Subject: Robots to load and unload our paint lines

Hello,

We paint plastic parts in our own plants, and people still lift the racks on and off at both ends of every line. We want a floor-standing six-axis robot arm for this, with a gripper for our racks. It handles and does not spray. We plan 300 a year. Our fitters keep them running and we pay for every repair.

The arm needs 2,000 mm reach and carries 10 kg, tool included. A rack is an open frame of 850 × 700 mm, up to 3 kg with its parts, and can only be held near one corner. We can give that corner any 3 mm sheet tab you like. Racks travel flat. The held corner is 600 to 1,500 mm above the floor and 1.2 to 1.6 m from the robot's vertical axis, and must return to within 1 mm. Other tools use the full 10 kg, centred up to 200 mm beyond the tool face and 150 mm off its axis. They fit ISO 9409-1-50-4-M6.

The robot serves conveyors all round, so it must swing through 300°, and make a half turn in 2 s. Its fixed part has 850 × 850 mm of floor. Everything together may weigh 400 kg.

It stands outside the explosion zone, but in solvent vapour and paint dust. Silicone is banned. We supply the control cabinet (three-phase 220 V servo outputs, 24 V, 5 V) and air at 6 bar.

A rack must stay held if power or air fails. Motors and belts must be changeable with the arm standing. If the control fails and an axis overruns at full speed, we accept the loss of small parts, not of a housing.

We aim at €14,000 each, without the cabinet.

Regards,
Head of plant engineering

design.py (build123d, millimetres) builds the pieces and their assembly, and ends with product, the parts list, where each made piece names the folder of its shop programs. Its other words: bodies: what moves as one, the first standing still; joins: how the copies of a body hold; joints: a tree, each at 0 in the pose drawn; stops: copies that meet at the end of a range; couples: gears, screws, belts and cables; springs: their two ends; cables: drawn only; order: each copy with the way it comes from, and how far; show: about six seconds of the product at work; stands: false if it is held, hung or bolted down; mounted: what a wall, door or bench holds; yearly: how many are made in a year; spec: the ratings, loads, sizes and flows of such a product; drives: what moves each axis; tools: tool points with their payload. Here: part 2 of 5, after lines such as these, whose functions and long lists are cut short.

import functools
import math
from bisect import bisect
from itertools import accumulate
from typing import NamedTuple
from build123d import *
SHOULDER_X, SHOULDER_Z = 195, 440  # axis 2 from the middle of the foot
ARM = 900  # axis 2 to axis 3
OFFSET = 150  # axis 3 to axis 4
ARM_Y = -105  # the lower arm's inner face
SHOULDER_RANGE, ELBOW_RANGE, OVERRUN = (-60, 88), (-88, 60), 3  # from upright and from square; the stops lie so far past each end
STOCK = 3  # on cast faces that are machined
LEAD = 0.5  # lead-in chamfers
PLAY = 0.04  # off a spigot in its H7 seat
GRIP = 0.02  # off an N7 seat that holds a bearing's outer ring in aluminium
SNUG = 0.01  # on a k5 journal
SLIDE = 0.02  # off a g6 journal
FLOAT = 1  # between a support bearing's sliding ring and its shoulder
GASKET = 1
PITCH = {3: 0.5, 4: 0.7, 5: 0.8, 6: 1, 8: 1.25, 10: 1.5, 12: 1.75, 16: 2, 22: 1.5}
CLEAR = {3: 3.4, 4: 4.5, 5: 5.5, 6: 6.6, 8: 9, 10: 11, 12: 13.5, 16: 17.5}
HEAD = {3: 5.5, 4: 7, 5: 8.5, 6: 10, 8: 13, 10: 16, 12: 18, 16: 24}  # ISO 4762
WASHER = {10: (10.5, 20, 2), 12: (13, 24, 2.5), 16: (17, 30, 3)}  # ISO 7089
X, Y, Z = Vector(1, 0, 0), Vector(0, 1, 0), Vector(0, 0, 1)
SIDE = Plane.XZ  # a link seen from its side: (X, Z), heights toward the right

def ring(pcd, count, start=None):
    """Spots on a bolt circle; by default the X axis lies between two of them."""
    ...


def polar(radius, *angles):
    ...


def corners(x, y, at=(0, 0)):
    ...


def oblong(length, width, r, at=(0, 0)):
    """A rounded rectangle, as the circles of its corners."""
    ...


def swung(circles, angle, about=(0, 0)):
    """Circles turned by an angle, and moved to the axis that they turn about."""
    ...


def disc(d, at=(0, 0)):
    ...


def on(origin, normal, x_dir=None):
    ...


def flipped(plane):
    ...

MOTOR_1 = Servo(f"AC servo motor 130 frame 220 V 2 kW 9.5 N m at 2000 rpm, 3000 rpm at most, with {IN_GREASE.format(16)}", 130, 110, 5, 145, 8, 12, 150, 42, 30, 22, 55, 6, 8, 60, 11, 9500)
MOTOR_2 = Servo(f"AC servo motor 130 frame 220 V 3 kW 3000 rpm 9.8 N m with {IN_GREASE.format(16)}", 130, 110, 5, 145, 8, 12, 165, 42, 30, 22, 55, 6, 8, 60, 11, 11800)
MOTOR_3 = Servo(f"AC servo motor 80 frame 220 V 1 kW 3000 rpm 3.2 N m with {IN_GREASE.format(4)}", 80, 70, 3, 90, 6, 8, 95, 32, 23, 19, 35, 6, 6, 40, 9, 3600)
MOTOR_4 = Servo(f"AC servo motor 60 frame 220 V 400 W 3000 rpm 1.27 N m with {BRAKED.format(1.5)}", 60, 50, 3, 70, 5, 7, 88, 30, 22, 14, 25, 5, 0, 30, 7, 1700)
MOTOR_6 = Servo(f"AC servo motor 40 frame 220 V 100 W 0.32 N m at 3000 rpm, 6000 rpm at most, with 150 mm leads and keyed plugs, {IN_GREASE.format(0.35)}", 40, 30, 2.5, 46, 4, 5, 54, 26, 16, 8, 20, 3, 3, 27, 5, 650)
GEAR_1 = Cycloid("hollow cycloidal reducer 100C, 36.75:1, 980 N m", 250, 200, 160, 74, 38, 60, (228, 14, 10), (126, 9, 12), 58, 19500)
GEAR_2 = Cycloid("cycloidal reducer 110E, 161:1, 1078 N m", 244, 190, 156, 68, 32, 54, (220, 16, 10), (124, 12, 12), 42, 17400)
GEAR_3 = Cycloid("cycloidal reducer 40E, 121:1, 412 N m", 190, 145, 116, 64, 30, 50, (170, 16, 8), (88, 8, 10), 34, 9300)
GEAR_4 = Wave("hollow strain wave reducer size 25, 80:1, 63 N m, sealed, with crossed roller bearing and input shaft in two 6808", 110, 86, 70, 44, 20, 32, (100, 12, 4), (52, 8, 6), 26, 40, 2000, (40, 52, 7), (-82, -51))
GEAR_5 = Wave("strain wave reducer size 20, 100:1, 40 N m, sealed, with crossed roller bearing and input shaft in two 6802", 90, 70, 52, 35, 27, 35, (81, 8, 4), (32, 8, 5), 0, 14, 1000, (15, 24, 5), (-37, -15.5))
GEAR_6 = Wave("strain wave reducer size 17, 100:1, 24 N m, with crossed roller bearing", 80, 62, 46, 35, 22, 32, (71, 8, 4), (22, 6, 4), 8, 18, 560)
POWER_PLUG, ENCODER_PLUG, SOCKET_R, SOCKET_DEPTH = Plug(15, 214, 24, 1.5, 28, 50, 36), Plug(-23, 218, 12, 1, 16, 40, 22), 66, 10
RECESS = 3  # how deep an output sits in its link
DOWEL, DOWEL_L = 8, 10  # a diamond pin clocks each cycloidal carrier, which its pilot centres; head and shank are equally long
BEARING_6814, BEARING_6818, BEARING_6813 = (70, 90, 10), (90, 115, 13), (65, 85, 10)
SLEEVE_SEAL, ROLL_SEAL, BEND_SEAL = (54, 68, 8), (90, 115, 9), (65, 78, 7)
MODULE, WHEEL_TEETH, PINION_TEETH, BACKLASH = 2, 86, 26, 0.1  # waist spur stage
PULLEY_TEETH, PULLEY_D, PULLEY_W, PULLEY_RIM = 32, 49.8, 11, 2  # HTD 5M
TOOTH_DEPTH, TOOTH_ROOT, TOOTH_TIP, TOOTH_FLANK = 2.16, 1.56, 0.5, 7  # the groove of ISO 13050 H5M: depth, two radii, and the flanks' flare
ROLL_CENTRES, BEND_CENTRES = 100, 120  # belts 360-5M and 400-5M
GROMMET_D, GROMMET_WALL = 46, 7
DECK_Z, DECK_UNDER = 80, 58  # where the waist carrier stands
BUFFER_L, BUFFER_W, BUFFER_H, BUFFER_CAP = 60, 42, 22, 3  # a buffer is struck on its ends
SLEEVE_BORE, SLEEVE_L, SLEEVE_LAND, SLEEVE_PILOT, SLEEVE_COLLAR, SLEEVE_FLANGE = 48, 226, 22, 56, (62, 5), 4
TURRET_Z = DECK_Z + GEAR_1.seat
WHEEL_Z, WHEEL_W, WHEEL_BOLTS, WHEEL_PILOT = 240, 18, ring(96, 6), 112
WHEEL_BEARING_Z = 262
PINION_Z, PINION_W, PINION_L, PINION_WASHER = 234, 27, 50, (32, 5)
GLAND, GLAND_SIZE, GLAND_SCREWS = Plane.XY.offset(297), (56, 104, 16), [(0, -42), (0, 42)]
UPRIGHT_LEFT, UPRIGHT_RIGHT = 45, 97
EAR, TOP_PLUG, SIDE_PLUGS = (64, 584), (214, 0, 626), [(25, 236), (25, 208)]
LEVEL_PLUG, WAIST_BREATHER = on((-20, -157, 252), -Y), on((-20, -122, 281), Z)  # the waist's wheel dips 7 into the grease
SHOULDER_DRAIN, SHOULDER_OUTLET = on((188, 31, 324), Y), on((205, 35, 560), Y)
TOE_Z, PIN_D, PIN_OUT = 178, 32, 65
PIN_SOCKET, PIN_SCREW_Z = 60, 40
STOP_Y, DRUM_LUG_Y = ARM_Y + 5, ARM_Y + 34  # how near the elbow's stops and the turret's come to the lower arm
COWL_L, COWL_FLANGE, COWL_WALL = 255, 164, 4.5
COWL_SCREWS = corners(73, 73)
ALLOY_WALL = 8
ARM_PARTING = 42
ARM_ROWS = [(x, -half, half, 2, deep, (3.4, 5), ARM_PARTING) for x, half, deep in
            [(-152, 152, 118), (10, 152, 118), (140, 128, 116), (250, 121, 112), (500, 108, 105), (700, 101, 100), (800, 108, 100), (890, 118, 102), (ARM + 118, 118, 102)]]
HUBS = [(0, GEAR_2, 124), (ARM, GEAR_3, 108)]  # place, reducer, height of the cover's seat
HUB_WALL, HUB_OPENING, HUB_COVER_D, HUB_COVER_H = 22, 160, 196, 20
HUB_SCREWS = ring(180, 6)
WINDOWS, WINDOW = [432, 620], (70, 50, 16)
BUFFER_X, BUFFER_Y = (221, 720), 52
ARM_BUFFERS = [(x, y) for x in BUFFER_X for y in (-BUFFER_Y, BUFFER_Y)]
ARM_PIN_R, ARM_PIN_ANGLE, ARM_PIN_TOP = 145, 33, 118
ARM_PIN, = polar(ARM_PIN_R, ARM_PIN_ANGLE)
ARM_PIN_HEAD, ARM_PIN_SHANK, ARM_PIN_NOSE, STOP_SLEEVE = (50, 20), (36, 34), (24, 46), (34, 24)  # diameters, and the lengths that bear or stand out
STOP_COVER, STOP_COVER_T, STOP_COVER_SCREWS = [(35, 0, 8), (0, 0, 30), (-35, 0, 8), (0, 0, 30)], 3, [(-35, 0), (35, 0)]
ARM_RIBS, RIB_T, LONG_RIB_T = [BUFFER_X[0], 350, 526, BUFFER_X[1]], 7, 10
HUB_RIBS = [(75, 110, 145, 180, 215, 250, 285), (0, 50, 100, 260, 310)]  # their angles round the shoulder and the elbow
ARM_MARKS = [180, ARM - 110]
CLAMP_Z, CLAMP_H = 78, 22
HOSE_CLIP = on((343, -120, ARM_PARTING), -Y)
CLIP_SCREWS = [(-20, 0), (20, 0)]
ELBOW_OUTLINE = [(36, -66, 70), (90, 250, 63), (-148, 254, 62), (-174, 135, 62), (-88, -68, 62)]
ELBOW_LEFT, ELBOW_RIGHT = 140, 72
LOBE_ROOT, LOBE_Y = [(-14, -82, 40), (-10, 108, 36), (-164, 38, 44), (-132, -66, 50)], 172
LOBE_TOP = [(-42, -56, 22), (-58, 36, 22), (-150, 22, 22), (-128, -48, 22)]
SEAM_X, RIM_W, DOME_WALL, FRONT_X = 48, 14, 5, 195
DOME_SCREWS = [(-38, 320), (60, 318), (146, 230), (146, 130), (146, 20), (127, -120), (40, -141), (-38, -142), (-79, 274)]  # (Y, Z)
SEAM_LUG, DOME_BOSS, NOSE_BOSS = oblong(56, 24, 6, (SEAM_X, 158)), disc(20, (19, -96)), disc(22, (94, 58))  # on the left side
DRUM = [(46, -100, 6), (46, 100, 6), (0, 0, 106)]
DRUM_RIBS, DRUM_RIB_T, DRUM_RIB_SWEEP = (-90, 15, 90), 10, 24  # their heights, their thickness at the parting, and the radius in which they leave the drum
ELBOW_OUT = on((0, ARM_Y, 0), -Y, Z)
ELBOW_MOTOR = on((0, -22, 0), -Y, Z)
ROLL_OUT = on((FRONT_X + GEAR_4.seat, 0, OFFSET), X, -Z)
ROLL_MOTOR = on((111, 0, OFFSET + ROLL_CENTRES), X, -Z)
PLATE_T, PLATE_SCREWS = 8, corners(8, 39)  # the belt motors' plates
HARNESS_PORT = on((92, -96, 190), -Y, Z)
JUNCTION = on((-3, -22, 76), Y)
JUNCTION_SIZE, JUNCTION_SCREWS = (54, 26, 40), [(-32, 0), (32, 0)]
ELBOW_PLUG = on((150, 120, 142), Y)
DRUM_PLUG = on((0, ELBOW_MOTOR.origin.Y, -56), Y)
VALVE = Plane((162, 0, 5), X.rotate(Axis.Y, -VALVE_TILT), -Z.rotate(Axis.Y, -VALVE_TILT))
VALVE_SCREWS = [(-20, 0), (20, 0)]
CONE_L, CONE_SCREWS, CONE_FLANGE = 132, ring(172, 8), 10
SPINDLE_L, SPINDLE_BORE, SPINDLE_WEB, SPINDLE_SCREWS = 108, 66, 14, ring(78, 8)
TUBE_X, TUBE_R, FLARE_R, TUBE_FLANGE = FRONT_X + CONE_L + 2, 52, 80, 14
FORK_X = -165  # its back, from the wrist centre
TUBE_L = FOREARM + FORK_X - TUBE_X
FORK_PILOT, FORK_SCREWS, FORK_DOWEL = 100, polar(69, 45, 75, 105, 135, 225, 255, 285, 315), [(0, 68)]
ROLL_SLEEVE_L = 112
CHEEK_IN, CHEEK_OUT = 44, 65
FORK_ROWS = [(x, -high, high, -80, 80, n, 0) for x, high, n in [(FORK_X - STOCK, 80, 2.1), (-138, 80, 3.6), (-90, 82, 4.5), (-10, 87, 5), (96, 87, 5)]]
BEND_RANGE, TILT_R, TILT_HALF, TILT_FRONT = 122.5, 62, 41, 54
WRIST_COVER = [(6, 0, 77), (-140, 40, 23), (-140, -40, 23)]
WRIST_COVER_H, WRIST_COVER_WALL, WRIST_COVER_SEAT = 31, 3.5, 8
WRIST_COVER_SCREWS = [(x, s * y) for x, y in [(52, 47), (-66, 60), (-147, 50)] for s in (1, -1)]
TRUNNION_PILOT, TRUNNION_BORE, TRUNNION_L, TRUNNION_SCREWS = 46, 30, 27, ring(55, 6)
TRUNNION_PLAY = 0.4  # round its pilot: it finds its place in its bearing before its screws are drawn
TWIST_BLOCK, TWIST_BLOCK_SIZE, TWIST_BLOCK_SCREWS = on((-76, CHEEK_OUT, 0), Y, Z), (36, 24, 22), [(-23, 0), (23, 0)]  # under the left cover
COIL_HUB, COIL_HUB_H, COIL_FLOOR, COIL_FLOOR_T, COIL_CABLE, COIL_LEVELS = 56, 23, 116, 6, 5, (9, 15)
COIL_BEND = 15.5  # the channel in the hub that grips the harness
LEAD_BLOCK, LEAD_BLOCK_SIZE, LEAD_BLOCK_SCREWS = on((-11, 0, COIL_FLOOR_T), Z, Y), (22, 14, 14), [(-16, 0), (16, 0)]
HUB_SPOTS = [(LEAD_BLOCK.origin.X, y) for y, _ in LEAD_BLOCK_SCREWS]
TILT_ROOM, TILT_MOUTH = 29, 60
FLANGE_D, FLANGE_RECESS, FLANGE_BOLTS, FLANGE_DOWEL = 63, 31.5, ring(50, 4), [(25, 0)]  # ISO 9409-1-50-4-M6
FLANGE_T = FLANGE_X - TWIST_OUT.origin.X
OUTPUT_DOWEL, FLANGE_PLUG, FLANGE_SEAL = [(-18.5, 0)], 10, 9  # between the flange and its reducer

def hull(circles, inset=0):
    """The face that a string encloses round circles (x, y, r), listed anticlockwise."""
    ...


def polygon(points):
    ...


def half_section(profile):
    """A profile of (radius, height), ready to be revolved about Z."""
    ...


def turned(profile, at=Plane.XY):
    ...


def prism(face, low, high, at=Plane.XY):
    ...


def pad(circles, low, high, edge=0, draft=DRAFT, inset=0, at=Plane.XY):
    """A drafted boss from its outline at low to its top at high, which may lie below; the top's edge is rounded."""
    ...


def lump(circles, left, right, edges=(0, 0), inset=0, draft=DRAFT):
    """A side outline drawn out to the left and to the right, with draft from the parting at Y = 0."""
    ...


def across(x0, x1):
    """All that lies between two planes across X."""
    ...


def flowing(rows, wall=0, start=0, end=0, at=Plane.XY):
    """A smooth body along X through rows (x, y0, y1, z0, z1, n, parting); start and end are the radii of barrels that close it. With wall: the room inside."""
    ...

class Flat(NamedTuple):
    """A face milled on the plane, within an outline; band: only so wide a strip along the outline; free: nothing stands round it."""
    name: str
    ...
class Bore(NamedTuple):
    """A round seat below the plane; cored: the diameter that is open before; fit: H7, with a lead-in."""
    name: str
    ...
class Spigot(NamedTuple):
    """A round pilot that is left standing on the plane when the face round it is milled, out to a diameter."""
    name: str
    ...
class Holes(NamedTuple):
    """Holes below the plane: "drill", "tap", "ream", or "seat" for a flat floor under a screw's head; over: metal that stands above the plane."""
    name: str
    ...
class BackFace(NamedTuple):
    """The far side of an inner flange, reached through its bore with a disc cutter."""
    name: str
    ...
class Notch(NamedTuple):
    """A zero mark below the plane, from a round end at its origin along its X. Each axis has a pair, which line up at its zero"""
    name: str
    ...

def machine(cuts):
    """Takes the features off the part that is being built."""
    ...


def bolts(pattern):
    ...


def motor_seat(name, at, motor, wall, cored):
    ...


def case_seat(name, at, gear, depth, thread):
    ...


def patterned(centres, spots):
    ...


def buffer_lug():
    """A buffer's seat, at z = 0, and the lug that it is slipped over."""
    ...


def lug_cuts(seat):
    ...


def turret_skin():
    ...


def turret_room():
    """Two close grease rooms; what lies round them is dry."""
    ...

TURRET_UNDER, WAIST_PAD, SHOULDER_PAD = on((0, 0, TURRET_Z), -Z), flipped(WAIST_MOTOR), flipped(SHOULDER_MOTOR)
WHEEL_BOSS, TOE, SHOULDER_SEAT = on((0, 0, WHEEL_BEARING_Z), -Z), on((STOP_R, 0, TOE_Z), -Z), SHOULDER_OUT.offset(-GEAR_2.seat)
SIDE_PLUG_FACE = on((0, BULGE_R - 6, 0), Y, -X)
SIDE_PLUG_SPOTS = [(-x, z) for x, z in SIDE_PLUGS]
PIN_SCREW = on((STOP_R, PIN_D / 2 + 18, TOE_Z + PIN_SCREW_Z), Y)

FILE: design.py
TURRET_CUTS = [
    Flat("waist flange", TURRET_UNDER, disc(290), 6, 52, True),
    Flat("bearing boss", WHEEL_BOSS, disc(112)),
    *case_seat("waist reducer", TURRET_UNDER, GEAR_1, 14, 20),
    Bore("cable hole", WHEEL_BOSS, SLEEVE_BORE + 2, GLAND.origin.Z + 2 - WHEEL_BEARING_Z, 42, False),
    Bore("sleeve hole", WHEEL_BOSS, GEAR_1.bore, DECK_UNDER + SLEEVE_L + 2 - WHEEL_BEARING_Z, 48, False),
    Bore("sleeve seal seat", WHEEL_BOSS.offset(-BEARING_6814[2] - 2), SLEEVE_SEAL[1], SLEEVE_SEAL[2], 56),
    Bore("inner ring relief", WHEEL_BOSS, 82, BEARING_6814[2] + 2, 56, False),
    Bore("wheel bearing seat", WHEEL_BOSS, BEARING_6814[1], BEARING_6814[2] + FLOAT, 80),
    Flat("stop pin boss", TOE, oblong(62, 76, 12)),
    Bore("stop pin socket", TOE, PIN_D, PIN_SOCKET),
    Notch("waist zero", on((0, -129, TURRET_Z), -Z, -Y), 8, 4),
    Flat("waist motor pad", WAIST_PAD, oblong(200, 175, 10, (0, 4.5)), 8),
    *motor_seat("waist motor", WAIST_PAD, MOTOR_1, 8, 102),
    Holes("waist cowl screws", WAIST_PAD, COWL_SCREWS, 5, 8.5, "tap"),
    Holes("level plug seat", LEVEL_PLUG.offset(10), [(0, 0)], 24, 10, "seat"),
    Holes("level plug", LEVEL_PLUG, [(0, 0)], 12, 18, "tap"),
    Holes("waist breather seat", WAIST_BREATHER.offset(7), [(0, 0)], 24, 7, "seat"),
    Holes("waist breather", WAIST_BREATHER, [(0, 0)], 12, 18, "tap"),
    Holes("breather seat", on(TOP_PLUG, Z).offset(5), [(0, 0)], 26, 5, "seat"),
    Holes("breather", on(TOP_PLUG, Z), [(0, 0)], 12, 22, "tap"),
    Flat("shoulder motor pad", SHOULDER_PAD, oblong(172, 172, 10)),
    *motor_seat("shoulder motor", SHOULDER_PAD, MOTOR_2, 24, 102),
    Holes("shoulder cowl screws", SHOULDER_PAD, COWL_SCREWS, 5, 8.5, "tap"),
    Holes("lifting eye", on((EAR[0], 24, EAR[1]), Y), [(0, 0)], 30, 48, "seat"),
    Holes("grease plug seats", SIDE_PLUG_FACE.offset(7), SIDE_PLUG_SPOTS, 24, 7, "seat"),
    Holes("grease plugs", SIDE_PLUG_FACE, SIDE_PLUG_SPOTS, 12, 20, "tap"),
    Holes("shoulder drain seat", SHOULDER_DRAIN.offset(4), [(0, 0)], 24, 4, "seat"),
    Holes("shoulder drain", SHOULDER_DRAIN, [(0, 0)], 12, 18, "tap"),
    Holes("shoulder outlet seat", SHOULDER_OUTLET.offset(4), [(0, 0)], 24, 4, "seat"),
    Holes("shoulder outlet", SHOULDER_OUTLET, [(0, 0)], 12, 18, "tap"),
    Holes("stop pin screw seat", PIN_SCREW.offset(13), [(0, 0)], 14, 13, "seat"),
    Holes("stop pin screw", PIN_SCREW, [(0, 0)], CLEAR[8], 20),
    Flat("shoulder flange", SHOULDER_SEAT, disc(GEAR_2.d + 8), band=38),
    *case_seat("shoulder reducer", SHOULDER_SEAT, GEAR_2, 15, 20),
    Notch("shoulder zero", on((SHOULDER_X, -UPRIGHT_RIGHT, SHOULDER_Z + 164), -Y, Z), 16, 4),
]
GLAND_HOLES = [Holes("gland screws", GLAND, GLAND_SCREWS, 4, 11, "tap")]


def make_turret():
    with BuildPart() as turret:
        add(turret_skin())
        add(turret_room(), mode=Mode.SUBTRACT)
        add([swarf for cut in TURRET_CUTS + GLAND_HOLES for swarf in cut.swarf()], mode=Mode.SUBTRACT)
    return turret.part


# ---------------------------------------------------------------- motor cowl, for axes 1 and 2
COWL_OUTLINE = [(a, b, 14) for a, b in [(66, -39), (66, 39), (39, 66), (-39, 66), (-66, 39), (-66, -39), (-39, -66), (39, -66)]]
COWL_STEP, COWL_SHOULDER, COWL_FOOT = 178, 4.8, 7


@functools.cache
def cowl_skin():
    with BuildPart() as skin:
        add(pad(oblong(COWL_FLANGE, COWL_FLANGE, 9), -STOCK, COWL_FOOT + 2, 1.5))
        add(pad(COWL_OUTLINE, 0, COWL_STEP, 2, 1))
        add(pad(COWL_OUTLINE, COWL_STEP - 10, COWL_L, 4, 1, COWL_SHOULDER))
    return skin.part


@functools.cache
def cowl_room():
    with BuildPart() as room:
        add(pad(COWL_OUTLINE, -6, COWL_STEP - 6, draft=1, inset=COWL_WALL))
        add(pad(COWL_OUTLINE, COWL_STEP - 10, COWL_L - COWL_WALL, draft=1, inset=COWL_SHOULDER + COWL_WALL - 0.3))
    return room.part


COWL_PORTS = [on((75, -plug.y, plug.z), X) for plug in (POWER_PLUG, ENCODER_PLUG)]
COWL_CUTS = [
    Flat("flange", on((0, 0, 0), -Z), oblong(COWL_FLANGE + 24, COWL_FLANGE + 24, 26), band=50, free=True),
    Holes("screws", on((0, 0, 0), -Z), COWL_SCREWS, CLEAR[5], COWL_FOOT + 3),
    Holes("screw seats", Plane.XY.offset(COWL_FOOT + 3), COWL_SCREWS, 10, 3, "seat"),
]
COWL_PORT_HOLES = [Holes("plug port", port, [(0, 0)], plug.port, 7, "seat") for port, plug in zip(COWL_PORTS, (POWER_PLUG, ENCODER_PLUG))]


def make_motor_cowl():
    with BuildPart() as cowl:
        add(cowl_skin())
        add(cowl_room(), mode=Mode.SUBTRACT)
        machine(COWL_CUTS + COWL_PORT_HOLES)
    return cowl.part


# ---------------------------------------------------------------- lower arm
ARM_ENDS = dict(start=ARM_ROWS[0][2], end=ARM_ROWS[-1][2])
ARM_SEATS = [on((x, y, 0), -Z, Y) for x, y in ARM_BUFFERS]


@functools.cache
def arm_skin():
    with BuildPart() as skin:
        add(flowing(ARM_ROWS, **ARM_ENDS))
        add([pad(disc(gear.carrier + 30, (x, 0)), 20, -RECESS - STOCK, 2, 3) for x, gear, _ in HUBS])
        fillet(skin.edges(Select.NEW), 4)
        add([pad(disc(HUB_COVER_D + 6, (x, 0)), 62, top + STOCK, 0, 2) for x, _, top in HUBS])
        fillet(skin.edges(Select.NEW), 8)
        add(pad(swung(STOP_COVER, 0, ARM_PIN), 70, ARM_PIN_TOP + STOCK, 0, 2, -4))
        add(pad(disc(ARM_PIN_SHANK[0] + 22, ARM_PIN), 14, -STOCK, 0, 5))
        add([seat * buffer_lug() for seat in ARM_SEATS])
        add([pad(oblong(20, 18, 5, (x, 0)), 6, -2, 1.5, 6) for x in ARM_MARKS])
        add([pad(oblong(WINDOW[0] + 22, WINDOW[1] + 22, WINDOW[2] + 11, (x, 0)), 8, -STOCK, 0, 8) for x in WINDOWS])
        clip = oblong(66, 24, 6, (HOSE_CLIP.origin.X, HOSE_CLIP.origin.Y + 9))
        add([pad(clip, ARM_PARTING, ARM_PARTING + way * 12, 2) for way in (1, -1)])
    return skin.part


def hub_ribs(x, gear, angles, cross_rib):
    """They tie a hub's pad to the side walls and the roof; two run along the arm to the first cross rib."""
    foot, opening = gear.carrier / 2 + 4, HUB_OPENING / 2 + 4
    with BuildPart() as ribs:
        with BuildSketch():
            for angle in angles:
                with PolarLocations(100, 1, angle):
                    Rectangle(140, RIB_T)
            with Locations(((cross_rib - x) / 2, 0)), GridLocations(1, 2 * BUFFER_Y, 1, 2):
                Rectangle(abs(cross_rib - x), LONG_RIB_T)
        extrude(amount=130)
        revolve(half_section([(0, 0), (foot, 0), (foot, HUB_WALL), (opening, 2 * HUB_WALL), (opening, 130), (0, 130)]), mode=Mode.SUBTRACT)
    return ribs.part.moved(Pos(x, 0, 0))


@functools.cache
def arm_room():
    with BuildPart() as room:
        add(flowing(ARM_ROWS, ALLOY_WALL, **ARM_ENDS))
        add([pad(disc(gear.carrier + 22, (x, 0)), 0, HUB_WALL + 2, 5, 15) for x, gear, _ in HUBS], mode=Mode.SUBTRACT)
        for x in ARM_RIBS:
            rib = hull(oblong(300, 200, 10, (0, 50))).cut(hull(oblong(90 if x in BUFFER_X else 150, 62, 22, (0, 56))))
            add(prism(rib, x - RIB_T / 2, x + RIB_T / 2, Plane.YZ), mode=Mode.SUBTRACT)
        for (x, gear, _), angles, cross_rib in zip(HUBS, HUB_RIBS, BUFFER_X):
            add(hub_ribs(x, gear, angles, cross_rib), mode=Mode.SUBTRACT)
        add(pad(oblong(130, 2 * BUFFER_Y, 2, (150, 0)), 0, 16), mode=Mode.SUBTRACT)  # a thicker floor between the shoulder's pad and the first rib
        add(pad(disc(ARM_PIN_SHANK[0] + 34, ARM_PIN), 0, ARM_PIN_SHANK[1], 4, 6), mode=Mode.SUBTRACT)
        add(pad(disc(ARM_PIN_HEAD[0] + 24, ARM_PIN), ARM_PIN_TOP, ARM_PIN_TOP - ARM_PIN_HEAD[1], 4, 6), mode=Mode.SUBTRACT)
        add([pad(oblong(26, 36, 8, (x, 0)), 115, CLAMP_Z - STOCK) for x in WINDOWS], mode=Mode.SUBTRACT)
        add([prism(hull(disc(HUB_OPENING, (x, 0))), 60, top + 10) for x, _, top in HUBS])
        add([prism(hull(oblong(*WINDOW, (x, 0)), STOCK), -10, 30) for x in WINDOWS])
    return room.part


def hub_cuts(name, x, gear, top):
    inner, outer, (circle, _, thread) = on((x, 0, 0), -Z), on((x, 0, top), Z), gear.out_bolts
    return [
        Flat(f"{name} boss", inner.offset(RECESS), disc(gear.carrier + 40), band=30),
        Bore(f"{name} carrier seat", inner.offset(RECESS), gear.carrier, RECESS),
        Holes(f"{name} bolts", inner, bolts(gear.out_bolts), CLEAR[thread], HUB_WALL + 3),
        Holes(f"{name} dowel", inner, polar(circle / 2, 0), DOWEL, DOWEL_L + 1, "ream"),
        Flat(f"{name} cover seat", outer, disc(HUB_COVER_D + 12), band=30),
        Flat(f"{name} bolt face", on((x, 0, HUB_WALL), Z), disc(circle + WASHER[thread][1] + 3), STOCK),
        Holes(f"{name} grease plug", inner, [(0, 0)], 12, HUB_WALL + 4, "tap"),
        Holes(f"{name} cover screws", outer, HUB_SCREWS, 5, 12, "tap"),
    ]


ARM_INNER, ARM_PIN_FOOT, ARM_PIN_PAD = on((0, 0, 0), -Z), on((*ARM_PIN, 0), -Z), on((*ARM_PIN, ARM_PIN_TOP), Z)
CLIP_PAD, CLIP_HOLES = Flat("hose clip pad", HOSE_CLIP, oblong(76, 32, 10)), Holes("hose clip screws", HOSE_CLIP, CLIP_SCREWS, 4, 8, "tap")
ARM_CUTS = [
    *hub_cuts("shoulder", *HUBS[0]),
    *hub_cuts("elbow", *HUBS[1]),
    *(cut for seat in ARM_SEATS for cut in lug_cuts(seat)),
    Flat("stop cover seat", ARM_PIN_PAD, [(x, y, r + 6) for x, y, r in STOP_COVER]),
    Bore("stop pin head", ARM_PIN_PAD, ARM_PIN_HEAD[0], ARM_PIN_HEAD[1] + 9),
    Holes("stop cover screws", ARM_PIN_PAD, STOP_COVER_SCREWS, 5, 10, "tap"),
    Flat("stop pin boss", ARM_PIN_FOOT, disc(ARM_PIN_SHANK[0] + 26)),
    Bore("stop pin shank", ARM_PIN_FOOT, ARM_PIN_SHANK[0], ARM_PIN_SHANK[1] + 1),
    *(Notch(f"{axis} zero", on((x - 10, 0, -2), -Z), 20, 3) for axis, x in zip(("shoulder", "elbow"), ARM_MARKS)),
    *(Flat("window rim", ARM_INNER, oblong(WINDOW[0] + 30, WINDOW[1] + 30, WINDOW[2] + 15, (x, 0)), band=20) for x in WINDOWS),
    *(Flat("window", ARM_INNER.offset(-14), oblong(*WINDOW, (x, 0)), 14, 20) for x in WINDOWS),
    *(Flat("clamp boss", ARM_INNER.offset(-CLAMP_Z), oblong(36, 44, 10, (x, 0))) for x in WINDOWS),
    Holes("clamp screws", ARM_INNER.offset(-CLAMP_Z), [(x, 0) for x in WINDOWS], 5, 11, "tap"),
    CLIP_PAD,
    CLIP_HOLES,
]


def make_lower_arm():
    with BuildPart() as arm:
        add(arm_skin())
        add(arm_room(), mode=Mode.SUBTRACT)
        machine(ARM_CUTS)
    return arm.part


# ---------------------------------------------------------------- hub cover, at both ends of the lower arm
HUB_COVER_FOOT = 6


@functools.cache
def hub_cover_skin():
    r, h = HUB_COVER_D / 2, HUB_COVER_H
    with BuildPart() as skin:
        revolve(half_section([(0, -STOCK), (r, -STOCK), (r - 0.5, HUB_COVER_FOOT + 2, 1.5), (r - 16, HUB_COVER_FOOT + 2, 3), (r - 26, h - 3, 14), (34, h), (31, h + 2), (0, h + 2)]))
    return skin.part


def hub_cover_room():
    r, h = HUB_COVER_D / 2, HUB_COVER_H
    return turned([(0, -10), (r - 17, -10), (r - 19, 2, 4), (r - 28, h - 8, 10), (0, h - 6)])


HUB_COVER_CUTS = [
    Flat("flange", on((0, 0, 0), -Z), disc(HUB_COVER_D + 24), band=50, free=True),
    Holes("screws", on((0, 0, 0), -Z), HUB_SCREWS, CLEAR[5], HUB_COVER_FOOT + 3),
    Flat("grommet seat", Plane.XY.offset(HUB_COVER_H), disc(72), 3),
    Bore("grommet hole", Plane.XY.offset(HUB_COVER_H), GROMMET_D, 8, fit=False),
    Holes("screw seats", Plane.XY.offset(HUB_COVER_FOOT + 3), HUB_SCREWS, 10, 3, "seat"),
]


def make_hub_cover():
    with BuildPart() as cover:
        add(hub_cover_skin())
        add(hub_cover_room(), mode=Mode.SUBTRACT)
        machine(HUB_COVER_CUTS)
    return cover.part


# ---------------------------------------------------------------- elbow housing and its dome, both cut from one shape
NOSE_ROWS = [(x, low, high, -left, right, n, 0) for x, low, high, left, right, n in
             [(70, -30, 305, 128, 64, 2.6), (115, -8, 318, 130, 86, 2.4), (158, 22, 300, 122, 97, 2.2), (181, 40, 274, 108, 99, 2.05), (FRONT_X + STOCK, 50, 250, 99, 99, 2)]]
ELBOW_AXIS = on((0, 0, 0), Y)
# What the lower arm's buffers meet, on the side toward that arm: a lug that reaches down from the nose, and the horn of the stop ring
STOP_REACH, STOP_FACE, NOSE_LUG_Y = ARM - BUFFER_X[1], BUFFER_Y + BUFFER_L / 2, STOP_Y + 20
NOSE_LUG = swung([(STOP_REACH + x, STOP_FACE + 4, 4) for x in (-17, 17)], ELBOW_RANGE[1] + OVERRUN - 90) + [(189, 64, 4), (150, 130, 4), (118, 100, 4)]
HORN_FACE = swung([(STOP_REACH + x, -STOP_FACE, r) for x, r in ((24, 4), (-28, 6))], ELBOW_RANGE[0] - OVERRUN - 90)
HORN = [(-30, 70), (-42, 102, 8), (-108, 103, 30), (-152, 122, 20), (-204, 106, 8), *HORN_FACE, (-148, 42, 40), (-108, -16, 10), (-76, -14)]
HORN_NOTCH = [(-20, 30, 4), (-20, 120, 4), (-130, 120, 4), (-130, -26, 4), (-80, -26, 4)]  # in the drum's skirt


@functools.cache
def elbow_shape(inset):
    return lump(ELBOW_OUTLINE, ELBOW_LEFT, ELBOW_RIGHT, (54, 22), inset)


@functools.cache
def elbow_rim():
    """The bead along the seam, which takes the dome's screws."""
    bead = elbow_shape(-RIM_W) & lump(oblong(32, 600, 4, (SEAM_X, 90)), 170, 100)
    return bead.fuse(pad(SEAM_LUG, -120, -ELBOW_LEFT - RIM_W - 3, 3, 2, at=SIDE))


def lobe_shape(inset):
    """The swelling of the dome over the elbow motor."""
    between = lambda t: [tuple(a + (b - a) * t for a, b in zip(root, top)) for root, top in zip(LOBE_ROOT, LOBE_TOP)]
    levels = [(0, -0.16), (40, -0.1), (80, -0.01), (112, 0.15), (138, 0.42), (158, 0.74), (LOBE_Y - inset, 1)]
    with BuildPart() as lobe:
        loft([SIDE.offset(-y) * hull(between(t), inset * (1 + t / 2)) for y, t in levels])
        loft([SIDE.offset(y) * hull(between(t), inset) for y, t in [(0, levels[0][1]), (44 - inset, 0.5)]], ruled=True)
    return lobe.part


@functools.cache
def housing_skin():
    with BuildPart() as skin:
        add(elbow_shape(0).fuse(elbow_rim()) & across(SEAM_X - STOCK, 300))
        add(flowing(NOSE_ROWS, at=SIDE))
        add(pad(DRUM, -ELBOW_MOTOR.origin.Y - STOCK, 100, 3, 1, at=SIDE))
        add(pad(disc(92, (HARNESS_PORT.origin.X + 2, HARNESS_PORT.origin.Z)), 50, STOCK - HARNESS_PORT.origin.Y, 3, 14, at=SIDE))
        add(pad(disc(38, (ELBOW_PLUG.origin.X, ELBOW_PLUG.origin.Z)), -90, -ELBOW_PLUG.origin.Y - 8, 3, 4, at=SIDE))
        add(pad(NOSE_BOSS, -100, -ELBOW_LEFT - 3, 3, 3, at=SIDE))
        add(pad(NOSE_LUG, -NOSE_LUG_Y, -STOP_Y, 2, at=SIDE))
        rib = [(*tuple(VALVE.from_local_coords((x, 0, z)))[::2], 6) for x, z in [(-30, -2), (30, -2), (24, -30), (-30, -30)]]
        add(lump(rib, 20, 20, (3, 3)))
        seat = GEAR_3.seat + ARM_Y - STOCK
        add(turned([(0, -110), (99, -110), (97.5, seat), (0, seat)], ELBOW_AXIS), mode=Mode.SUBTRACT)
        add(pad(HORN_NOTCH, 105, ELBOW_RIGHT + 0.5, 2, 2, -4, SIDE), mode=Mode.SUBTRACT)
    return skin.part


def drum_ribs():
    """They tie the reducer's drum to the nose and to both side walls, and carry the forearm's sideways moment."""
    face, top, right = DRUM[0][0] + DRUM[0][2], ELBOW_MOTOR.origin.Y + STOCK, 100
    plan = [(SEAM_X, -right), (FRONT_X, -right), (FRONT_X, ELBOW_LEFT), (face + 4, ELBOW_LEFT), (face + DRUM_RIB_SWEEP, top, DRUM_RIB_SWEEP), (SEAM_X, top)]
    with BuildPart() as ribs:
        add(prism(hull(DRUM), -150, 110, SIDE))
        add([lump(oblong(FRONT_X, DRUM_RIB_T, 4, (FRONT_X / 2, z)), ELBOW_LEFT, right, draft=1) for z in DRUM_RIBS])
        fillet(ribs.edges(Select.NEW), 4)
        add(prism(polygon(plan), -150, 150), mode=Mode.INTERSECT)
    return ribs.part


@functools.cache
def housing_room():
    post_x, post_z = ROLL_MOTOR.origin.X + PLATE_T - STOCK, ROLL_MOTOR.origin.Z
    with BuildPart() as room:
        add(elbow_shape(ALLOY_WALL - 1) & across(SEAM_X - 8, 300))
        add(flowing(NOSE_ROWS, ALLOY_WALL - 1, at=SIDE) & across(80, FRONT_X - 16))
        add(prism(hull(DRUM), -ELBOW_MOTOR.origin.Y - STOCK, 110, SIDE), mode=Mode.SUBTRACT)
        add(prism(hull(disc(GEAR_3.d + 12)), 33, 110, SIDE), mode=Mode.SUBTRACT)
        add(drum_ribs(), mode=Mode.SUBTRACT)
        add(prism(hull(disc(28)), -14, 0, ELBOW_PLUG), mode=Mode.SUBTRACT)
        add([prism(hull(oblong(16, 90, 5, (y, post_z + 27))), post_x, FRONT_X, Plane.YZ) for y in (-39, 39)], mode=Mode.SUBTRACT)
        add(prism(hull(disc(GEAR_4.body - 2 * STOCK, (0, OFFSET))), 160, FRONT_X + 10, Plane.YZ))
        add(prism(hull(disc(GROMMET_D - 2 * STOCK)), -50, 10, HARNESS_PORT))
        add(prism(hull(disc(GROMMET_D + 10)), -50, 0.5 - GROMMET_WALL, HARNESS_PORT))
        pilot, motor = GEAR_3.body / 2 - STOCK, MOTOR_3.pilot / 2 - STOCK
        add(turned([(0, -66), (pilot, -66), (pilot, -38, 3), (motor, -38), (motor, -10), (0, -10)], ELBOW_AXIS))
    return room.part


SEAM, FRONT, ELBOW_PAD = on((SEAM_X, 0, 0), -X, -Y), ROLL_OUT.offset(-GEAR_4.seat), flipped(ELBOW_MOTOR)
SEAM_SPOTS = [(-y, z) for y, z in DOME_SCREWS]
SEAM_FRONT = on((SEAM_X + 10, 0, 0), X)
ELBOW_SEAT, POSTS = ELBOW_OUT.offset(-GEAR_3.seat), flipped(ROLL_MOTOR.offset(PLATE_T))


def seam_face():
    """The seam is milled round the drum, which stands through it."""
    return [Flat("seam, upper", SEAM, oblong(260, 226, 12, (-35, 222)), band=60),
            Flat("seam, left", SEAM, oblong(60, 250, 12, (-135, 0))),
            Flat("seam, lower", SEAM, oblong(260, 50, 12, (-35, -134)))]


HOUSING_CUTS = [
    *seam_face(),
    Flat("motor posts", POSTS, oblong(72, 104, 10)),
    Holes("dome screws", SEAM, SEAM_SPOTS, CLEAR[5], 18),
    Holes("motor plate screws", POSTS, PLATE_SCREWS, 4, 10, "tap"),
    Flat("front", FRONT, disc(220), 6, 75, True),
    *case_seat("roll reducer", FRONT, GEAR_4, 18, 10),
    Holes("cone screws", FRONT, CONE_SCREWS, 6, 12, "tap"),
    Holes("dome screw seats", SEAM_FRONT.offset(7), DOME_SCREWS, 10, 7, "seat"),
    Flat("elbow flange", ELBOW_SEAT, disc(GEAR_3.d + 4), band=30),
    *case_seat("elbow reducer", ELBOW_SEAT, GEAR_3, 15, 18),
    Notch("elbow zero", on((0, -100, -95), -Y, -Z), 14, 4),
    Flat("grommet seat", HARNESS_PORT, disc(74), band=20),
    Bore("grommet hole", HARNESS_PORT, GROMMET_D, GROMMET_WALL + 1, 38, False),
    Flat("elbow motor pad", ELBOW_PAD, oblong(320, 84, 40), free=True),
    *motor_seat("elbow motor", ELBOW_PAD, MOTOR_3, 18, 62),
    Holes("junction screws", JUNCTION, JUNCTION_SCREWS, 4, 10, "tap"),
    Holes("grease plug", DRUM_PLUG, [(0, 0)], 12, 20, "tap"),
    Holes("plug seat", ELBOW_PLUG.offset(9), [(0, 0)], 24, 9, "seat"),
    Holes("plug", ELBOW_PLUG, [(0, 0)], 12, 18, "tap"),
    Flat("valve pad", VALVE, oblong(80, 48, 10), 5),
    Holes("valve screws", VALVE, VALVE_SCREWS, 4, 11, "tap"),
]


def make_elbow_housing():
    with BuildPart() as housing:
        add(housing_skin())
        add(housing_room(), mode=Mode.SUBTRACT)
        machine(HOUSING_CUTS)
    return housing.part


DOME_X = SEAM_X - GASKET
DRUM_CLEAR = [(44, -99, 11), (44, 99, 11), (0, 0, 110)]


@functools.cache
def dome_skin():
    with BuildPart() as skin:
        add(elbow_shape(0).fuse(elbow_rim()) & across(-400, DOME_X + STOCK))
        add(lobe_shape(0))
        add(pad(DOME_BOSS, -110, -ELBOW_LEFT - 4, 3, 3, at=SIDE))
    return skin.part


@functools.cache
def dome_room():
    with BuildPart() as room:
        add(elbow_shape(DOME_WALL) & across(-400, DOME_X + 10))
        add(lobe_shape(DOME_WALL))
        add(prism(hull(DRUM_CLEAR), 40, 92, SIDE))
    return room.part


DOME_SEAM = on((DOME_X, 0, 0), X)
DOME_CUTS = [
    Flat("seam", DOME_SEAM, oblong(270, 506, 40, (34, 89)), band=75, free=True),
    Holes("screws", DOME_SEAM, DOME_SCREWS, 5, 17, "tap"),
]


def make_elbow_dome():
    with BuildPart() as dome:
        add(dome_skin())
        add(dome_room(), mode=Mode.SUBTRACT)
        machine(DOME_CUTS)
    return dome.part


# ---------------------------------------------------------------- forearm cone and tube, along Z
ROLL_BEARING_Z = CONE_L - ROLL_SEAL[2] - 1 - BEARING_6818[2]


@functools.cache
def cone_skin():
    with BuildPart() as skin:
        revolve(half_section([(0, -STOCK), (97.5, -STOCK), (97, 22, 30), (69, 112, 20), (68, CONE_L + STOCK), (0, CONE_L + STOCK)]))
        add(pad(disc(16, *polar(70, 45)), 60, 106, 3))
        add([pad([(x, y, 12), (1.3 * x, 1.3 * y, 14)], CONE_L, CONE_FLANGE + 2, 2, 2.4) for x, y in CONE_SCREWS], mode=Mode.SUBTRACT)
    return skin.part


@functools.cache
def cone_room():
    with BuildPart() as room:
        revolve(half_section([(0, -10), (52, -10), (52, 13), (89, 13, 4), (89, 24), (65, 100, 4), (53, 100), (53, CONE_L + 10), (0, CONE_L + 10)]))
        add([prism(hull(disc(28, spot)), 0, 100) for spot in CONE_SCREWS], mode=Mode.SUBTRACT)
    return room.part


CONE_BACK, CONE_NOSE = on((0, 0, 0), -Z), Plane.XY.offset(CONE_L)
CONE_CUTS = [
    Flat("back", CONE_BACK, disc(210), band=60, free=True),
    Bore("pilot", CONE_BACK, GEAR_4.d, ROLL_BEARING_Z, 102),
    Holes("screws", CONE_BACK, CONE_SCREWS, CLEAR[6], CONE_FLANGE + 3),
    Flat("nose", CONE_NOSE, disc(170), band=50, free=True),
    Bore("bearing seat", CONE_NOSE, BEARING_6818[1] - GRIP, CONE_L - ROLL_BEARING_Z, 104),
    Holes("screw seats", Plane.XY.offset(CONE_FLANGE + 4), CONE_SCREWS, 11, 4, "seat"),
    Notch("roll zero", on((-66, 0, CONE_L), Z, -X), 6, 6),
]


def make_forearm_cone():
    with BuildPart() as cone:
        add(cone_skin())
        add(cone_room(), mode=Mode.SUBTRACT)
        machine(CONE_CUTS)
    return cone.part


@functools.cache
def tube_skin():
    end = TUBE_L + STOCK
    with BuildPart() as skin:
        revolve(half_section([(0, -STOCK), (TUBE_R + 1.5, -STOCK), (TUBE_R, 316, 50), (FLARE_R, 352, 18), (FLARE_R, end), (56, end), (54, end + 4), (0, end + 4)]))
    return skin.part

@functools.cache
def tube_room():
    with BuildPart() as room:
        revolve(half_section([(0, -10), (28, -10), (28, RECESS + TUBE_FLANGE + 2), (46.5, RECESS + TUBE_FLANGE + 2), (46, 320, 50), (71, 353, 10), (71, TUBE_L - 13, 5), (45, TUBE_L - 13), (45, TUBE_L + 14), (0, TUBE_L + 14)]))
        add([prism(hull(disc(19, spot)), 322, TUBE_L) for spot in FORK_SCREWS], mode=Mode.SUBTRACT)
    return room.part


TUBE_BACK, TUBE_END = on((0, 0, 0), -Z), Plane.XY.offset(TUBE_L)
TUBE_CUTS = [
    Flat("back", TUBE_BACK, disc(130), 5, 50, True),
    Bore("spindle seat", TUBE_BACK, BEARING_6818[0], RECESS, 54),
    Notch("roll zero", on((0, TUBE_R + 1, 0), -Z, Y), 4, 6),
    BackFace("screw seat", TUBE_BACK, 91, RECESS + TUBE_FLANGE),
    Holes("spindle screws", TUBE_BACK.offset(-RECESS), SPINDLE_SCREWS, CLEAR[6], TUBE_FLANGE + 1),
    Holes("screw pockets", TUBE_BACK.offset(-324), FORK_SCREWS, 10, TUBE_L - 12 - 324, "seat"),
    Flat("spigot end", TUBE_END.offset(4), disc(176), 6, 50, True),
    Spigot("fork spigot", TUBE_END, FORK_PILOT - PLAY, 4, 172),
    Holes("fork screws", TUBE_END, FORK_SCREWS, CLEAR[5], 13),
    Holes("dowel", TUBE_END, FORK_DOWEL, 5, 7, "ream"),
]


def make_forearm_tube():
    with BuildPart() as tube:
        add(tube_skin())
        add(tube_room(), mode=Mode.SUBTRACT)
        machine(TUBE_CUTS)
    return tube.part


# ---------------------------------------------------------------- wrist
@functools.cache
def fork_skin():
    with BuildPart() as skin:
        add(flowing(FORK_ROWS, end=FORK_ROWS[-1][0], at=SIDE))
        Box(600, 2 * (CHEEK_OUT + STOCK), 400, mode=Mode.INTERSECT)
    return skin.part


@functools.cache
def fork_room():
    """The throat lets the tilt body's nose swing to both ends of its range."""
    slant, gap, motor_x = math.radians(BEND_RANGE - 90), 47, -BEND_CENTRES
    back = lambda z: -(gap + math.sin(slant) * z) / math.cos(slant)
    with BuildPart() as room:
        add(prism(polygon([(104, -92), (104, 92), (back(92), 92), (back(0), 0), (back(92), -92)]), -CHEEK_IN, CHEEK_IN, SIDE))
        add(prism(hull(disc(144)), -CHEEK_IN, CHEEK_IN, SIDE))
        add(prism(hull(disc(GEAR_5.body - 2 * STOCK)), 0, 76, SIDE))
        add(prism(hull(disc(BEND_SEAL[1] - 2 * STOCK)), -76, 0, SIDE))
        add(prism(hull(oblong(66, 66, 5, (motor_x, 0))), 0, 76, SIDE))
        add(prism(hull([(-95, -26, 8), (-95, 26, 8), (-112, 42, 8), (-128, 42, 8), (-145, 30, 8), (-145, -30, 8), (-128, -42, 8), (-112, -42, 8)]), -76, 48, SIDE))
        add(prism(hull(disc(FORK_PILOT - 2 * STOCK)), FORK_X - 10, -134, Plane.YZ))
    return room.part


FORK_BACK, RIGHT_CHEEK, LEFT_CHEEK = on((FORK_X, 0, 0), -X), on((0, -CHEEK_OUT, 0), -Y), on((0, CHEEK_OUT, 0), Y)
CHEEK_OUTLINE = [(14, 0, 96), (-150, 55, 30), (-150, -55, 30)]
FORK_CUTS = [
    Flat("back", FORK_BACK, oblong(156, 180, 40), 6, 55, True),
    Bore("tube pilot", FORK_BACK, FORK_PILOT, 6, 92),
    Holes("tube screws", FORK_BACK, FORK_SCREWS, 5, 10, "tap"),
    Holes("dowel", FORK_BACK, [(x, -y) for x, y in FORK_DOWEL], 5, 7, "ream"),
    Flat("right cheek", RIGHT_CHEEK, CHEEK_OUTLINE, free=True),
    *case_seat("bend reducer", RIGHT_CHEEK, GEAR_5, 23, 10),
    Holes("plate and cover screws", RIGHT_CHEEK, patterned([(-BEND_CENTRES, 0)], PLATE_SCREWS) + WRIST_COVER_SCREWS, 4, 9.5, "tap"),
    Flat("left cheek", LEFT_CHEEK, CHEEK_OUTLINE, free=True),
    Bore("seal seat", LEFT_CHEEK, BEND_SEAL[1], 23, 70),
    Bore("bearing seat", LEFT_CHEEK, BEARING_6813[1] - GRIP, BEARING_6813[2], 76),
    Holes("cover and connector screws", LEFT_CHEEK, WRIST_COVER_SCREWS + [(TWIST_BLOCK.origin.X, z) for z, _ in TWIST_BLOCK_SCREWS], 4, 9.5, "tap"),
    Notch("bend zero", on((0, CHEEK_OUT, 82), Y, Z), 8, CHEEK_OUT - CHEEK_IN + 0.5),
]


def make_wrist_fork():
    with BuildPart() as fork:
        add(fork_skin())
        add(fork_room(), mode=Mode.SUBTRACT)
        machine(FORK_CUTS)
    return fork.part


@functools.cache
def wrist_cover_skin():
    return pad(WRIST_COVER, -STOCK, WRIST_COVER_H, 16, 2)


@functools.cache
def wrist_cover_room():
    with BuildPart() as room:
        add(pad(WRIST_COVER, -STOCK - 1, WRIST_COVER_H - WRIST_COVER_WALL, 16 - WRIST_COVER_WALL, 2, WRIST_COVER_WALL))
        add([pad(disc(17, spot), WRIST_COVER_H, -STOCK - 2, draft=2) for spot in WRIST_COVER_SCREWS], mode=Mode.SUBTRACT)
    return room.part


WRIST_COVER_CUTS = [
    Flat("rim", on((0, 0, 0), -Z), [(x, y, r + 12) for x, y, r in WRIST_COVER], band=50, free=True),
    Holes("screws", on((0, 0, 0), -Z), WRIST_COVER_SCREWS, CLEAR[4], WRIST_COVER_SEAT + 1),
    Holes("screw pockets", Plane.XY.offset(WRIST_COVER_H), WRIST_COVER_SCREWS, 8, WRIST_COVER_H - WRIST_COVER_SEAT, "seat"),
]


def make_wrist_cover():
    with BuildPart() as cover:
        add(wrist_cover_skin())
        add(wrist_cover_room(), mode=Mode.SUBTRACT)
        machine(WRIST_COVER_CUTS)
    return cover.part


@functools.cache
def tilt_skin():
    with BuildPart() as skin:
        add(lump([(56, -36, 7), (56, 36, 7), (0, 0, TILT_R)], TILT_HALF + STOCK, TILT_HALF + STOCK, (4, 4)) & across(-100, TILT_FRONT + STOCK))
    return skin.part


@functools.cache
def tilt_room():
    with BuildPart() as room:
        add(prism(hull(disc(2 * TILT_R - 14)), -TILT_ROOM + 2, TILT_ROOM, SIDE.rotated((180, 0, 0))) & across(-100, TILT_FRONT - 14))
        add(prism(hull(disc(TILT_MOUTH - 2 * STOCK)), 20, TILT_FRONT + 10, Plane.YZ))
        add(prism(hull(disc(TRUNNION_PILOT - 2 * STOCK)), -TILT_HALF - 10, 0, SIDE))
    return room.part


TILT_NOSE, TILT_RIGHT, TILT_LEFT = on((TILT_FRONT, 0, 0), X), on((0, -TILT_HALF, 0), -Y), on((0, TILT_HALF, 0), Y)
TILT_CUTS = [
    Flat("right side", TILT_RIGHT, disc(160), free=True),
    Bore("output seat", TILT_RIGHT, GEAR_5.output, RECESS),
    Holes("output screws", TILT_RIGHT.offset(-RECESS), bolts(GEAR_5.out_bolts), CLEAR[5], 12),
    Flat("left side", TILT_LEFT, disc(160), band=65, free=True),
    Bore("trunnion pilot", TILT_LEFT, TRUNNION_PILOT, 14, 38),
    Flat("screw seat", on((0, -TILT_ROOM, 0), Y), disc(43)),
    Holes("trunnion screws", TILT_LEFT, TRUNNION_SCREWS, 4, 14, "tap"),
    Notch("bend zero", on((0, TILT_HALF, TILT_R - 2), Y, Z), 5, 6),
    Flat("nose", TILT_NOSE, oblong(104, 108, 26), 6, 50, True),
    Bore("motor plate pilot", TILT_NOSE, TILT_MOUTH, 34, 52),
    Holes("reducer screws", TILT_NOSE, bolts(GEAR_6.case_bolts), 4, 10, "tap"),
]


def make_tilt_body():
    with BuildPart() as tilt:
        add(tilt_skin())
        add(tilt_room(), mode=Mode.SUBTRACT)
        machine(TILT_CUTS)
    return tilt.part


# ================================================================ turned pieces: (radius, height) profiles and their holes
def revolved(profile, cuts=()):
    with BuildPart() as piece:
        revolve(half_section(profile))
        machine(cuts)
    return piece.part


def keyway(bore, key):
    """DIN 6885: its width, and how far it reaches from the axis."""
    return key, bore / 2 + {3: 1.4, 5: 2.3, 6: 2.8}[key]


def keyway_face(bore, key):
    width, reach = keyway(bore, key)
    return polygon(corners(reach / 2, width / 2, (reach / 2, 0)))


def gear_face(teeth, start=0):
    """Involute teeth of 20 degrees; a gap lies start degrees from the X axis."""
    pitch, angle = MODULE * teeth / 2, math.radians(20)
    base, root, tip = pitch * math.cos(angle), pitch - 1.25 * MODULE, pitch + MODULE
    involute = lambda a: math.tan(a) - a
    half = lambda r: (math.pi * MODULE / 2 - BACKLASH) / (2 * pitch) + involute(angle) - involute(math.acos(min(base / r, 1)))
    spot = lambda r, t: Vector(r * math.cos(t), r * math.sin(t))
    low = max(base, root + 0.3 * MODULE)
    flank = [(root, half(low) + 0.22 * MODULE / root), *((r, half(r)) for r in (low + (tip - low) * k / 4 for k in range(5)))]
    edges = []
    for k in range(teeth):
        t, step = math.radians(start) + (k + 0.5) * math.tau / teeth, math.tau / teeth
        rising, falling = [spot(r, t - h) for r, h in flank], [spot(r, t + h) for r, h in flank[::-1]]
        edges += [Edge.make_line(*rising[:2]), Edge.make_spline(rising[1:]), Edge.make_three_point_arc(rising[-1], spot(tip, t), falling[0]),
                  Edge.make_spline(falling[:-1]), Edge.make_line(*falling[-2:]), Edge.make_line(falling[-1], spot(root, t + step - flank[0][1]))]
    return Face(Wire(edges))


WHEEL_R, PINION_R = MODULE * (WHEEL_TEETH + 2) / 2, MODULE * (PINION_TEETH + 2) / 2
WHEEL_SEAT = WHEEL_BEARING_Z - WHEEL_Z
WHEEL_L, WHEEL_JOURNAL = WHEEL_SEAT + BEARING_6814[2], BEARING_6814[0] + SNUG
WHEEL = [(29, RECESS), (WHEEL_PILOT / 2, RECESS), (WHEEL_PILOT / 2, 0, -LEAD), (WHEEL_R, 0), (WHEEL_R, WHEEL_W), (37, WHEEL_W), (37, WHEEL_SEAT),
         (WHEEL_JOURNAL / 2, WHEEL_SEAT), (WHEEL_JOURNAL / 2, WHEEL_L, -LEAD), (29, WHEEL_L, -LEAD)]
WHEEL_CUTS = [Holes("screw pockets", Plane.XY.offset(WHEEL_W), WHEEL_BOLTS, 11, 7, "seat"), Holes("screws", Plane.XY.offset(WHEEL_W - 7), WHEEL_BOLTS, CLEAR[6], 9),
              Holes("lightening holes", Plane.XY.offset(WHEEL_W), ring(140, 6, 0), 18, WHEEL_W + 0.5, "seat")]


def make_centre_wheel():
    with BuildPart() as wheel:
        revolve(half_section(WHEEL))
        extrude(hull(disc(2 * WHEEL_R + 4)).cut(gear_face(WHEEL_TEETH)), WHEEL_W, (0, 0, 1), mode=Mode.SUBTRACT)
        machine(WHEEL_CUTS)
    return wheel.part


PINION = [(MOTOR_1.shaft / 2, 0, -LEAD), (PINION_R, 0), (PINION_R, PINION_W), (20, PINION_W), (20, PINION_L, -LEAD), (MOTOR_1.shaft / 2, PINION_L, -0.3)]


def make_waist_pinion():
    """It stands 1 past the shaft's end, so the end screw and its washer draw it against the shaft's shoulder."""
    with BuildPart() as pinion:
        revolve(half_section(PINION))
        extrude(hull(disc(2 * PINION_R + 4)).cut(gear_face(PINION_TEETH)), PINION_W, (0, 0, 1), mode=Mode.SUBTRACT)
        extrude(keyway_face(MOTOR_1.shaft, MOTOR_1.key), PINION_L, (0, 0, 1), mode=Mode.SUBTRACT)
    return pinion.part


PULLEY_L = PULLEY_RIM + PULLEY_W
PULLEY_OUTSIDE = [(28, 0), (28, PULLEY_RIM - LEAD), (PULLEY_D / 2, PULLEY_RIM), (PULLEY_D / 2, PULLEY_L)]
PULLEY = [(MOTOR_4.shaft / 2, 0, -LEAD), *PULLEY_OUTSIDE, (MOTOR_4.shaft / 2, PULLEY_L, -LEAD)]
PULLEY_SET = Holes("set screw", on((-PULLEY_D / 2, 0, PULLEY_RIM + PULLEY_W / 2), -X), [(0, 0)], 4, 20, "tap")
HOLLOW_BORE, HOLLOW_SCREWS = 27, ring(33.5, 4)
HOLLOW_PULLEY = [(HOLLOW_BORE / 2, RECESS), (GEAR_4.hub / 2, RECESS), (GEAR_4.hub / 2, 0, -LEAD), *PULLEY_OUTSIDE, (HOLLOW_BORE / 2, PULLEY_L, -LEAD)]
HOLLOW_CUTS = [Holes("screws", Plane.XY.offset(PULLEY_L), HOLLOW_SCREWS, CLEAR[3], PULLEY_L - RECESS + 1)]


def groove_flank():
    """One side of a belt groove that lies along X: where the root's arc ends, where the flank ends, and where the tip's arc meets the rim."""
    centre, along, out = X * (PULLEY_D / 2 - TOOTH_DEPTH + TOOTH_ROOT), X.rotate(Axis.Z, TOOTH_FLANK), Y.rotate(Axis.Z, TOOTH_FLANK)
    side = centre.dot(out) + TOOTH_ROOT + TOOTH_TIP
    tip = out * side + along * math.sqrt((PULLEY_D / 2 - TOOTH_TIP) ** 2 - side ** 2)
    return centre + out * TOOTH_ROOT, tip - out * TOOTH_TIP, tip.normalized() * PULLEY_D / 2


def pulley_grooves():
    root, flank, rim = groove_flank()
    with BuildSketch(mode=Mode.PRIVATE) as one_groove:
        with BuildLine():
            RadiusArc(X * (PULLEY_D / 2 - TOOTH_DEPTH), root, TOOTH_ROOT)
            Line(root, flank)
            RadiusArc(flank, rim, -TOOTH_TIP)
            Polyline(rim, rim * 1.1, X * 1.1 * rim.X)
            mirror(about=Plane.XZ)
        make_face()
    with BuildSketch(Plane.XY.offset(PULLEY_RIM), mode=Mode.PRIVATE) as grooves:
        with PolarLocations(0, PULLEY_TEETH):
            add(one_groove.sketch)
    return grooves.sketch


def make_pulley():
    with BuildPart() as pulley:
        revolve(half_section(PULLEY))
        extrude(pulley_grooves(), PULLEY_W, mode=Mode.SUBTRACT)
        extrude(keyway_face(MOTOR_4.shaft, MOTOR_4.key), PULLEY_L, (0, 0, 1), mode=Mode.SUBTRACT)
        machine([PULLEY_SET])
    return pulley.part


def make_hollow_pulley():
    with BuildPart() as pulley:
        revolve(half_section(HOLLOW_PULLEY))
        extrude(pulley_grooves(), PULLEY_W, mode=Mode.SUBTRACT)
        machine(HOLLOW_CUTS)
    return pulley.part


SPINDLE_X = ROLL_OUT.origin.X - RECESS
SPINDLE_SHOULDER, SPINDLE_JOURNAL = FRONT_X + ROLL_BEARING_Z - FLOAT - SPINDLE_X, BEARING_6818[0] - SLIDE
SLEEVE_RIM, SLEEVE_RIM_T = 36, 3
SPINDLE = [(SLEEVE_RIM / 2 - 3, SPINDLE_WEB, -LEAD), (SLEEVE_RIM / 2 - 3, RECESS + SLEEVE_RIM_T), (SLEEVE_RIM / 2 + 0.1, RECESS + SLEEVE_RIM_T), (SLEEVE_RIM / 2 + 0.1, RECESS),
           (GEAR_4.output / 2, RECESS), (GEAR_4.output / 2, 0, -LEAD), (39, 0, -1), (39, SPINDLE_SHOULDER - 16), (47, SPINDLE_SHOULDER - 6), (47, SPINDLE_SHOULDER),
           (SPINDLE_JOURNAL / 2, SPINDLE_SHOULDER), (SPINDLE_JOURNAL / 2, SPINDLE_L, -1), (SPINDLE_BORE / 2, SPINDLE_L, -LEAD), (SPINDLE_BORE / 2, SPINDLE_WEB)]
SPINDLE_CUTS = [Holes("tube screws", Plane.XY.offset(SPINDLE_L), SPINDLE_SCREWS, 6, 14, "tap"),
                Holes("output screws", on((0, 0, RECESS), -Z), bolts(GEAR_4.out_bolts), CLEAR[6], SPINDLE_WEB - RECESS + 1)]


def make_roll_spindle():
    return revolved(SPINDLE, SPINDLE_CUTS)


ROLL_SLEEVE = [(10.5, 0), (12.5, 0, -LEAD), (12.5, ROLL_SLEEVE_L), (SLEEVE_RIM / 2, ROLL_SLEEVE_L), (SLEEVE_RIM / 2, ROLL_SLEEVE_L + SLEEVE_RIM_T), (10.5, ROLL_SLEEVE_L + SLEEVE_RIM_T)]


def make_roll_sleeve():
    return revolved(ROLL_SLEEVE)


TRUNNION_SPIGOT, TRUNNION_JOURNAL, TRUNNION_SHOULDER = TRUNNION_PILOT - TRUNNION_PLAY, BEARING_6813[0] - SLIDE, CHEEK_OUT - TILT_HALF + FLOAT
TRUNNION = [(TRUNNION_BORE / 2, -4, -1), (TRUNNION_SPIGOT / 2, -4, -LEAD), (TRUNNION_SPIGOT / 2, 0), (TRUNNION_JOURNAL / 2, 0, -1), (TRUNNION_JOURNAL / 2, TRUNNION_SHOULDER),
            (34.5, TRUNNION_SHOULDER), (34.5, TRUNNION_L, -LEAD), (TRUNNION_BORE / 2, TRUNNION_L, -1)]
TRUNNION_CUTS = [Holes("screws", Plane.XY.offset(TRUNNION_L), TRUNNION_SCREWS, CLEAR[4], TRUNNION_L + 1), Holes("hub screws", Plane.XY.offset(TRUNNION_L), HUB_SPOTS, 4, 12, "tap")]


def make_trunnion():
    return revolved(TRUNNION, TRUNNION_CUTS)


def make_coil_hub():
    """It turns with the trunnion. Its floor keeps the coil off the bearing, and the harness is pressed into its bent channel."""
    pilot, floor, (length, width, _) = TRUNNION_BORE / 2 - 0.3, COIL_FLOOR_T, LEAD_BLOCK_SIZE
    with BuildPart() as hub:
        revolve(half_section([(pilot - 2, -6), (pilot, -6, -LEAD), (pilot, 0), (33, 0), (33, floor - 2), (COIL_FLOOR / 2, floor - 2), (COIL_FLOOR / 2, floor, 1),
                              (COIL_HUB / 2, floor), (COIL_HUB / 2, COIL_HUB_H, 1), (0, COIL_HUB_H), (0, floor + 1), (pilot - 2, floor + 1)]))
        with BuildSketch(Plane.XY.offset(floor)):
            with Locations((0, COIL_BEND)):
                Circle(COIL_BEND + COIL_CABLE / 2)
                Circle(COIL_BEND - COIL_CABLE / 2, mode=Mode.SUBTRACT)
                Rectangle(COIL_HUB, COIL_HUB, align=(Align.MAX, Align.CENTER), mode=Mode.SUBTRACT)
            Rectangle(width, COIL_CABLE, align=(Align.MAX, Align.CENTER))
            with Locations((COIL_BEND + 1.5, COIL_BEND + 8)):  # blunts the channel's lip
                Circle(4)
            with Locations((LEAD_BLOCK.origin.X, 0)):
                RectangleRounded(width + 1, length + 21, 6)
        extrude(amount=COIL_HUB_H, mode=Mode.SUBTRACT)
        machine([through(TRUNNION_SCREWS, HEAD[4] + 1, 0, 4.5), through(HUB_SPOTS, CLEAR[4], 0, floor)])
    return hub.part


TWIST_PLATE = [(MOTOR_6.pilot / 2, -RECESS, -LEAD), (TILT_MOUTH / 2 - PLAY / 2, -RECESS, -LEAD), (TILT_MOUTH / 2 - PLAY / 2, 0), (GEAR_6.d / 2, 0), (GEAR_6.d / 2, PLATE_T),
               (GEAR_6.body / 2, PLATE_T, -LEAD), (GEAR_6.body / 2, PLATE_T - RECESS), (MOTOR_6.pilot / 2, PLATE_T - RECESS)]
TWIST_PLATE_CUTS = [Holes("reducer screws", Plane.XY.offset(PLATE_T), bolts(GEAR_6.case_bolts), CLEAR[4], PLATE_T + 1),
                    Holes("motor screws", Plane.XY.offset(PLATE_T - RECESS), ring(MOTOR_6.pcd, 4), MOTOR_6.bolt, PLATE_T + 2, "tap"),
                    Notch("twist zero", on((0, -GEAR_6.d / 2, PLATE_T), Z, -Y), 3, 4)]


def make_twist_motor_plate():
    return revolved(TWIST_PLATE, TWIST_PLATE_CUTS)


FLANGE_WEB, FLANGE_CORE = 6, FLANGE_PLUG - PITCH[FLANGE_PLUG]
TOOL_FLANGE = [(FLANGE_CORE / 2, 0), (GEAR_6.output / 2, 0), (GEAR_6.output / 2, -RECESS, -LEAD), (FLANGE_D / 2, -RECESS, -LEAD), (FLANGE_D / 2, FLANGE_T, -LEAD),
               (FLANGE_RECESS / 2, FLANGE_T, -LEAD), (FLANGE_RECESS / 2, FLANGE_WEB), (FLANGE_CORE / 2, FLANGE_WEB)]
TOOL_FLANGE_CUTS = [Holes("tool screws", Plane.XY.offset(FLANGE_T), FLANGE_BOLTS, 6, 11, "tap"), Holes("dowel", Plane.XY.offset(FLANGE_T), FLANGE_DOWEL, 6, 7, "ream"),
                    Holes("output screws", Plane.XY.offset(FLANGE_WEB), bolts(GEAR_6.out_bolts), CLEAR[4], FLANGE_WEB + 1),
                    Holes("plug", Plane.XY.offset(FLANGE_WEB), [(0, 0)], FLANGE_PLUG, FLANGE_WEB + 3, "tap"),
                    Holes("output dowel", on((0, 0, 0), -Z), OUTPUT_DOWEL, 4, 6, "ream"), Notch("twist zero", on((FLANGE_D / 2, 0, -RECESS), -Z), 3, 5)]


def make_tool_flange():
    return revolved(TOOL_FLANGE, TOOL_FLANGE_CUTS)


PIN_L = PIN_SOCKET + PIN_OUT
STOP_PIN = [(0, 0), (PIN_D / 2 - 0.05, 0, -1), (PIN_D / 2 - 0.05, PIN_L, -1), (0, PIN_L)]
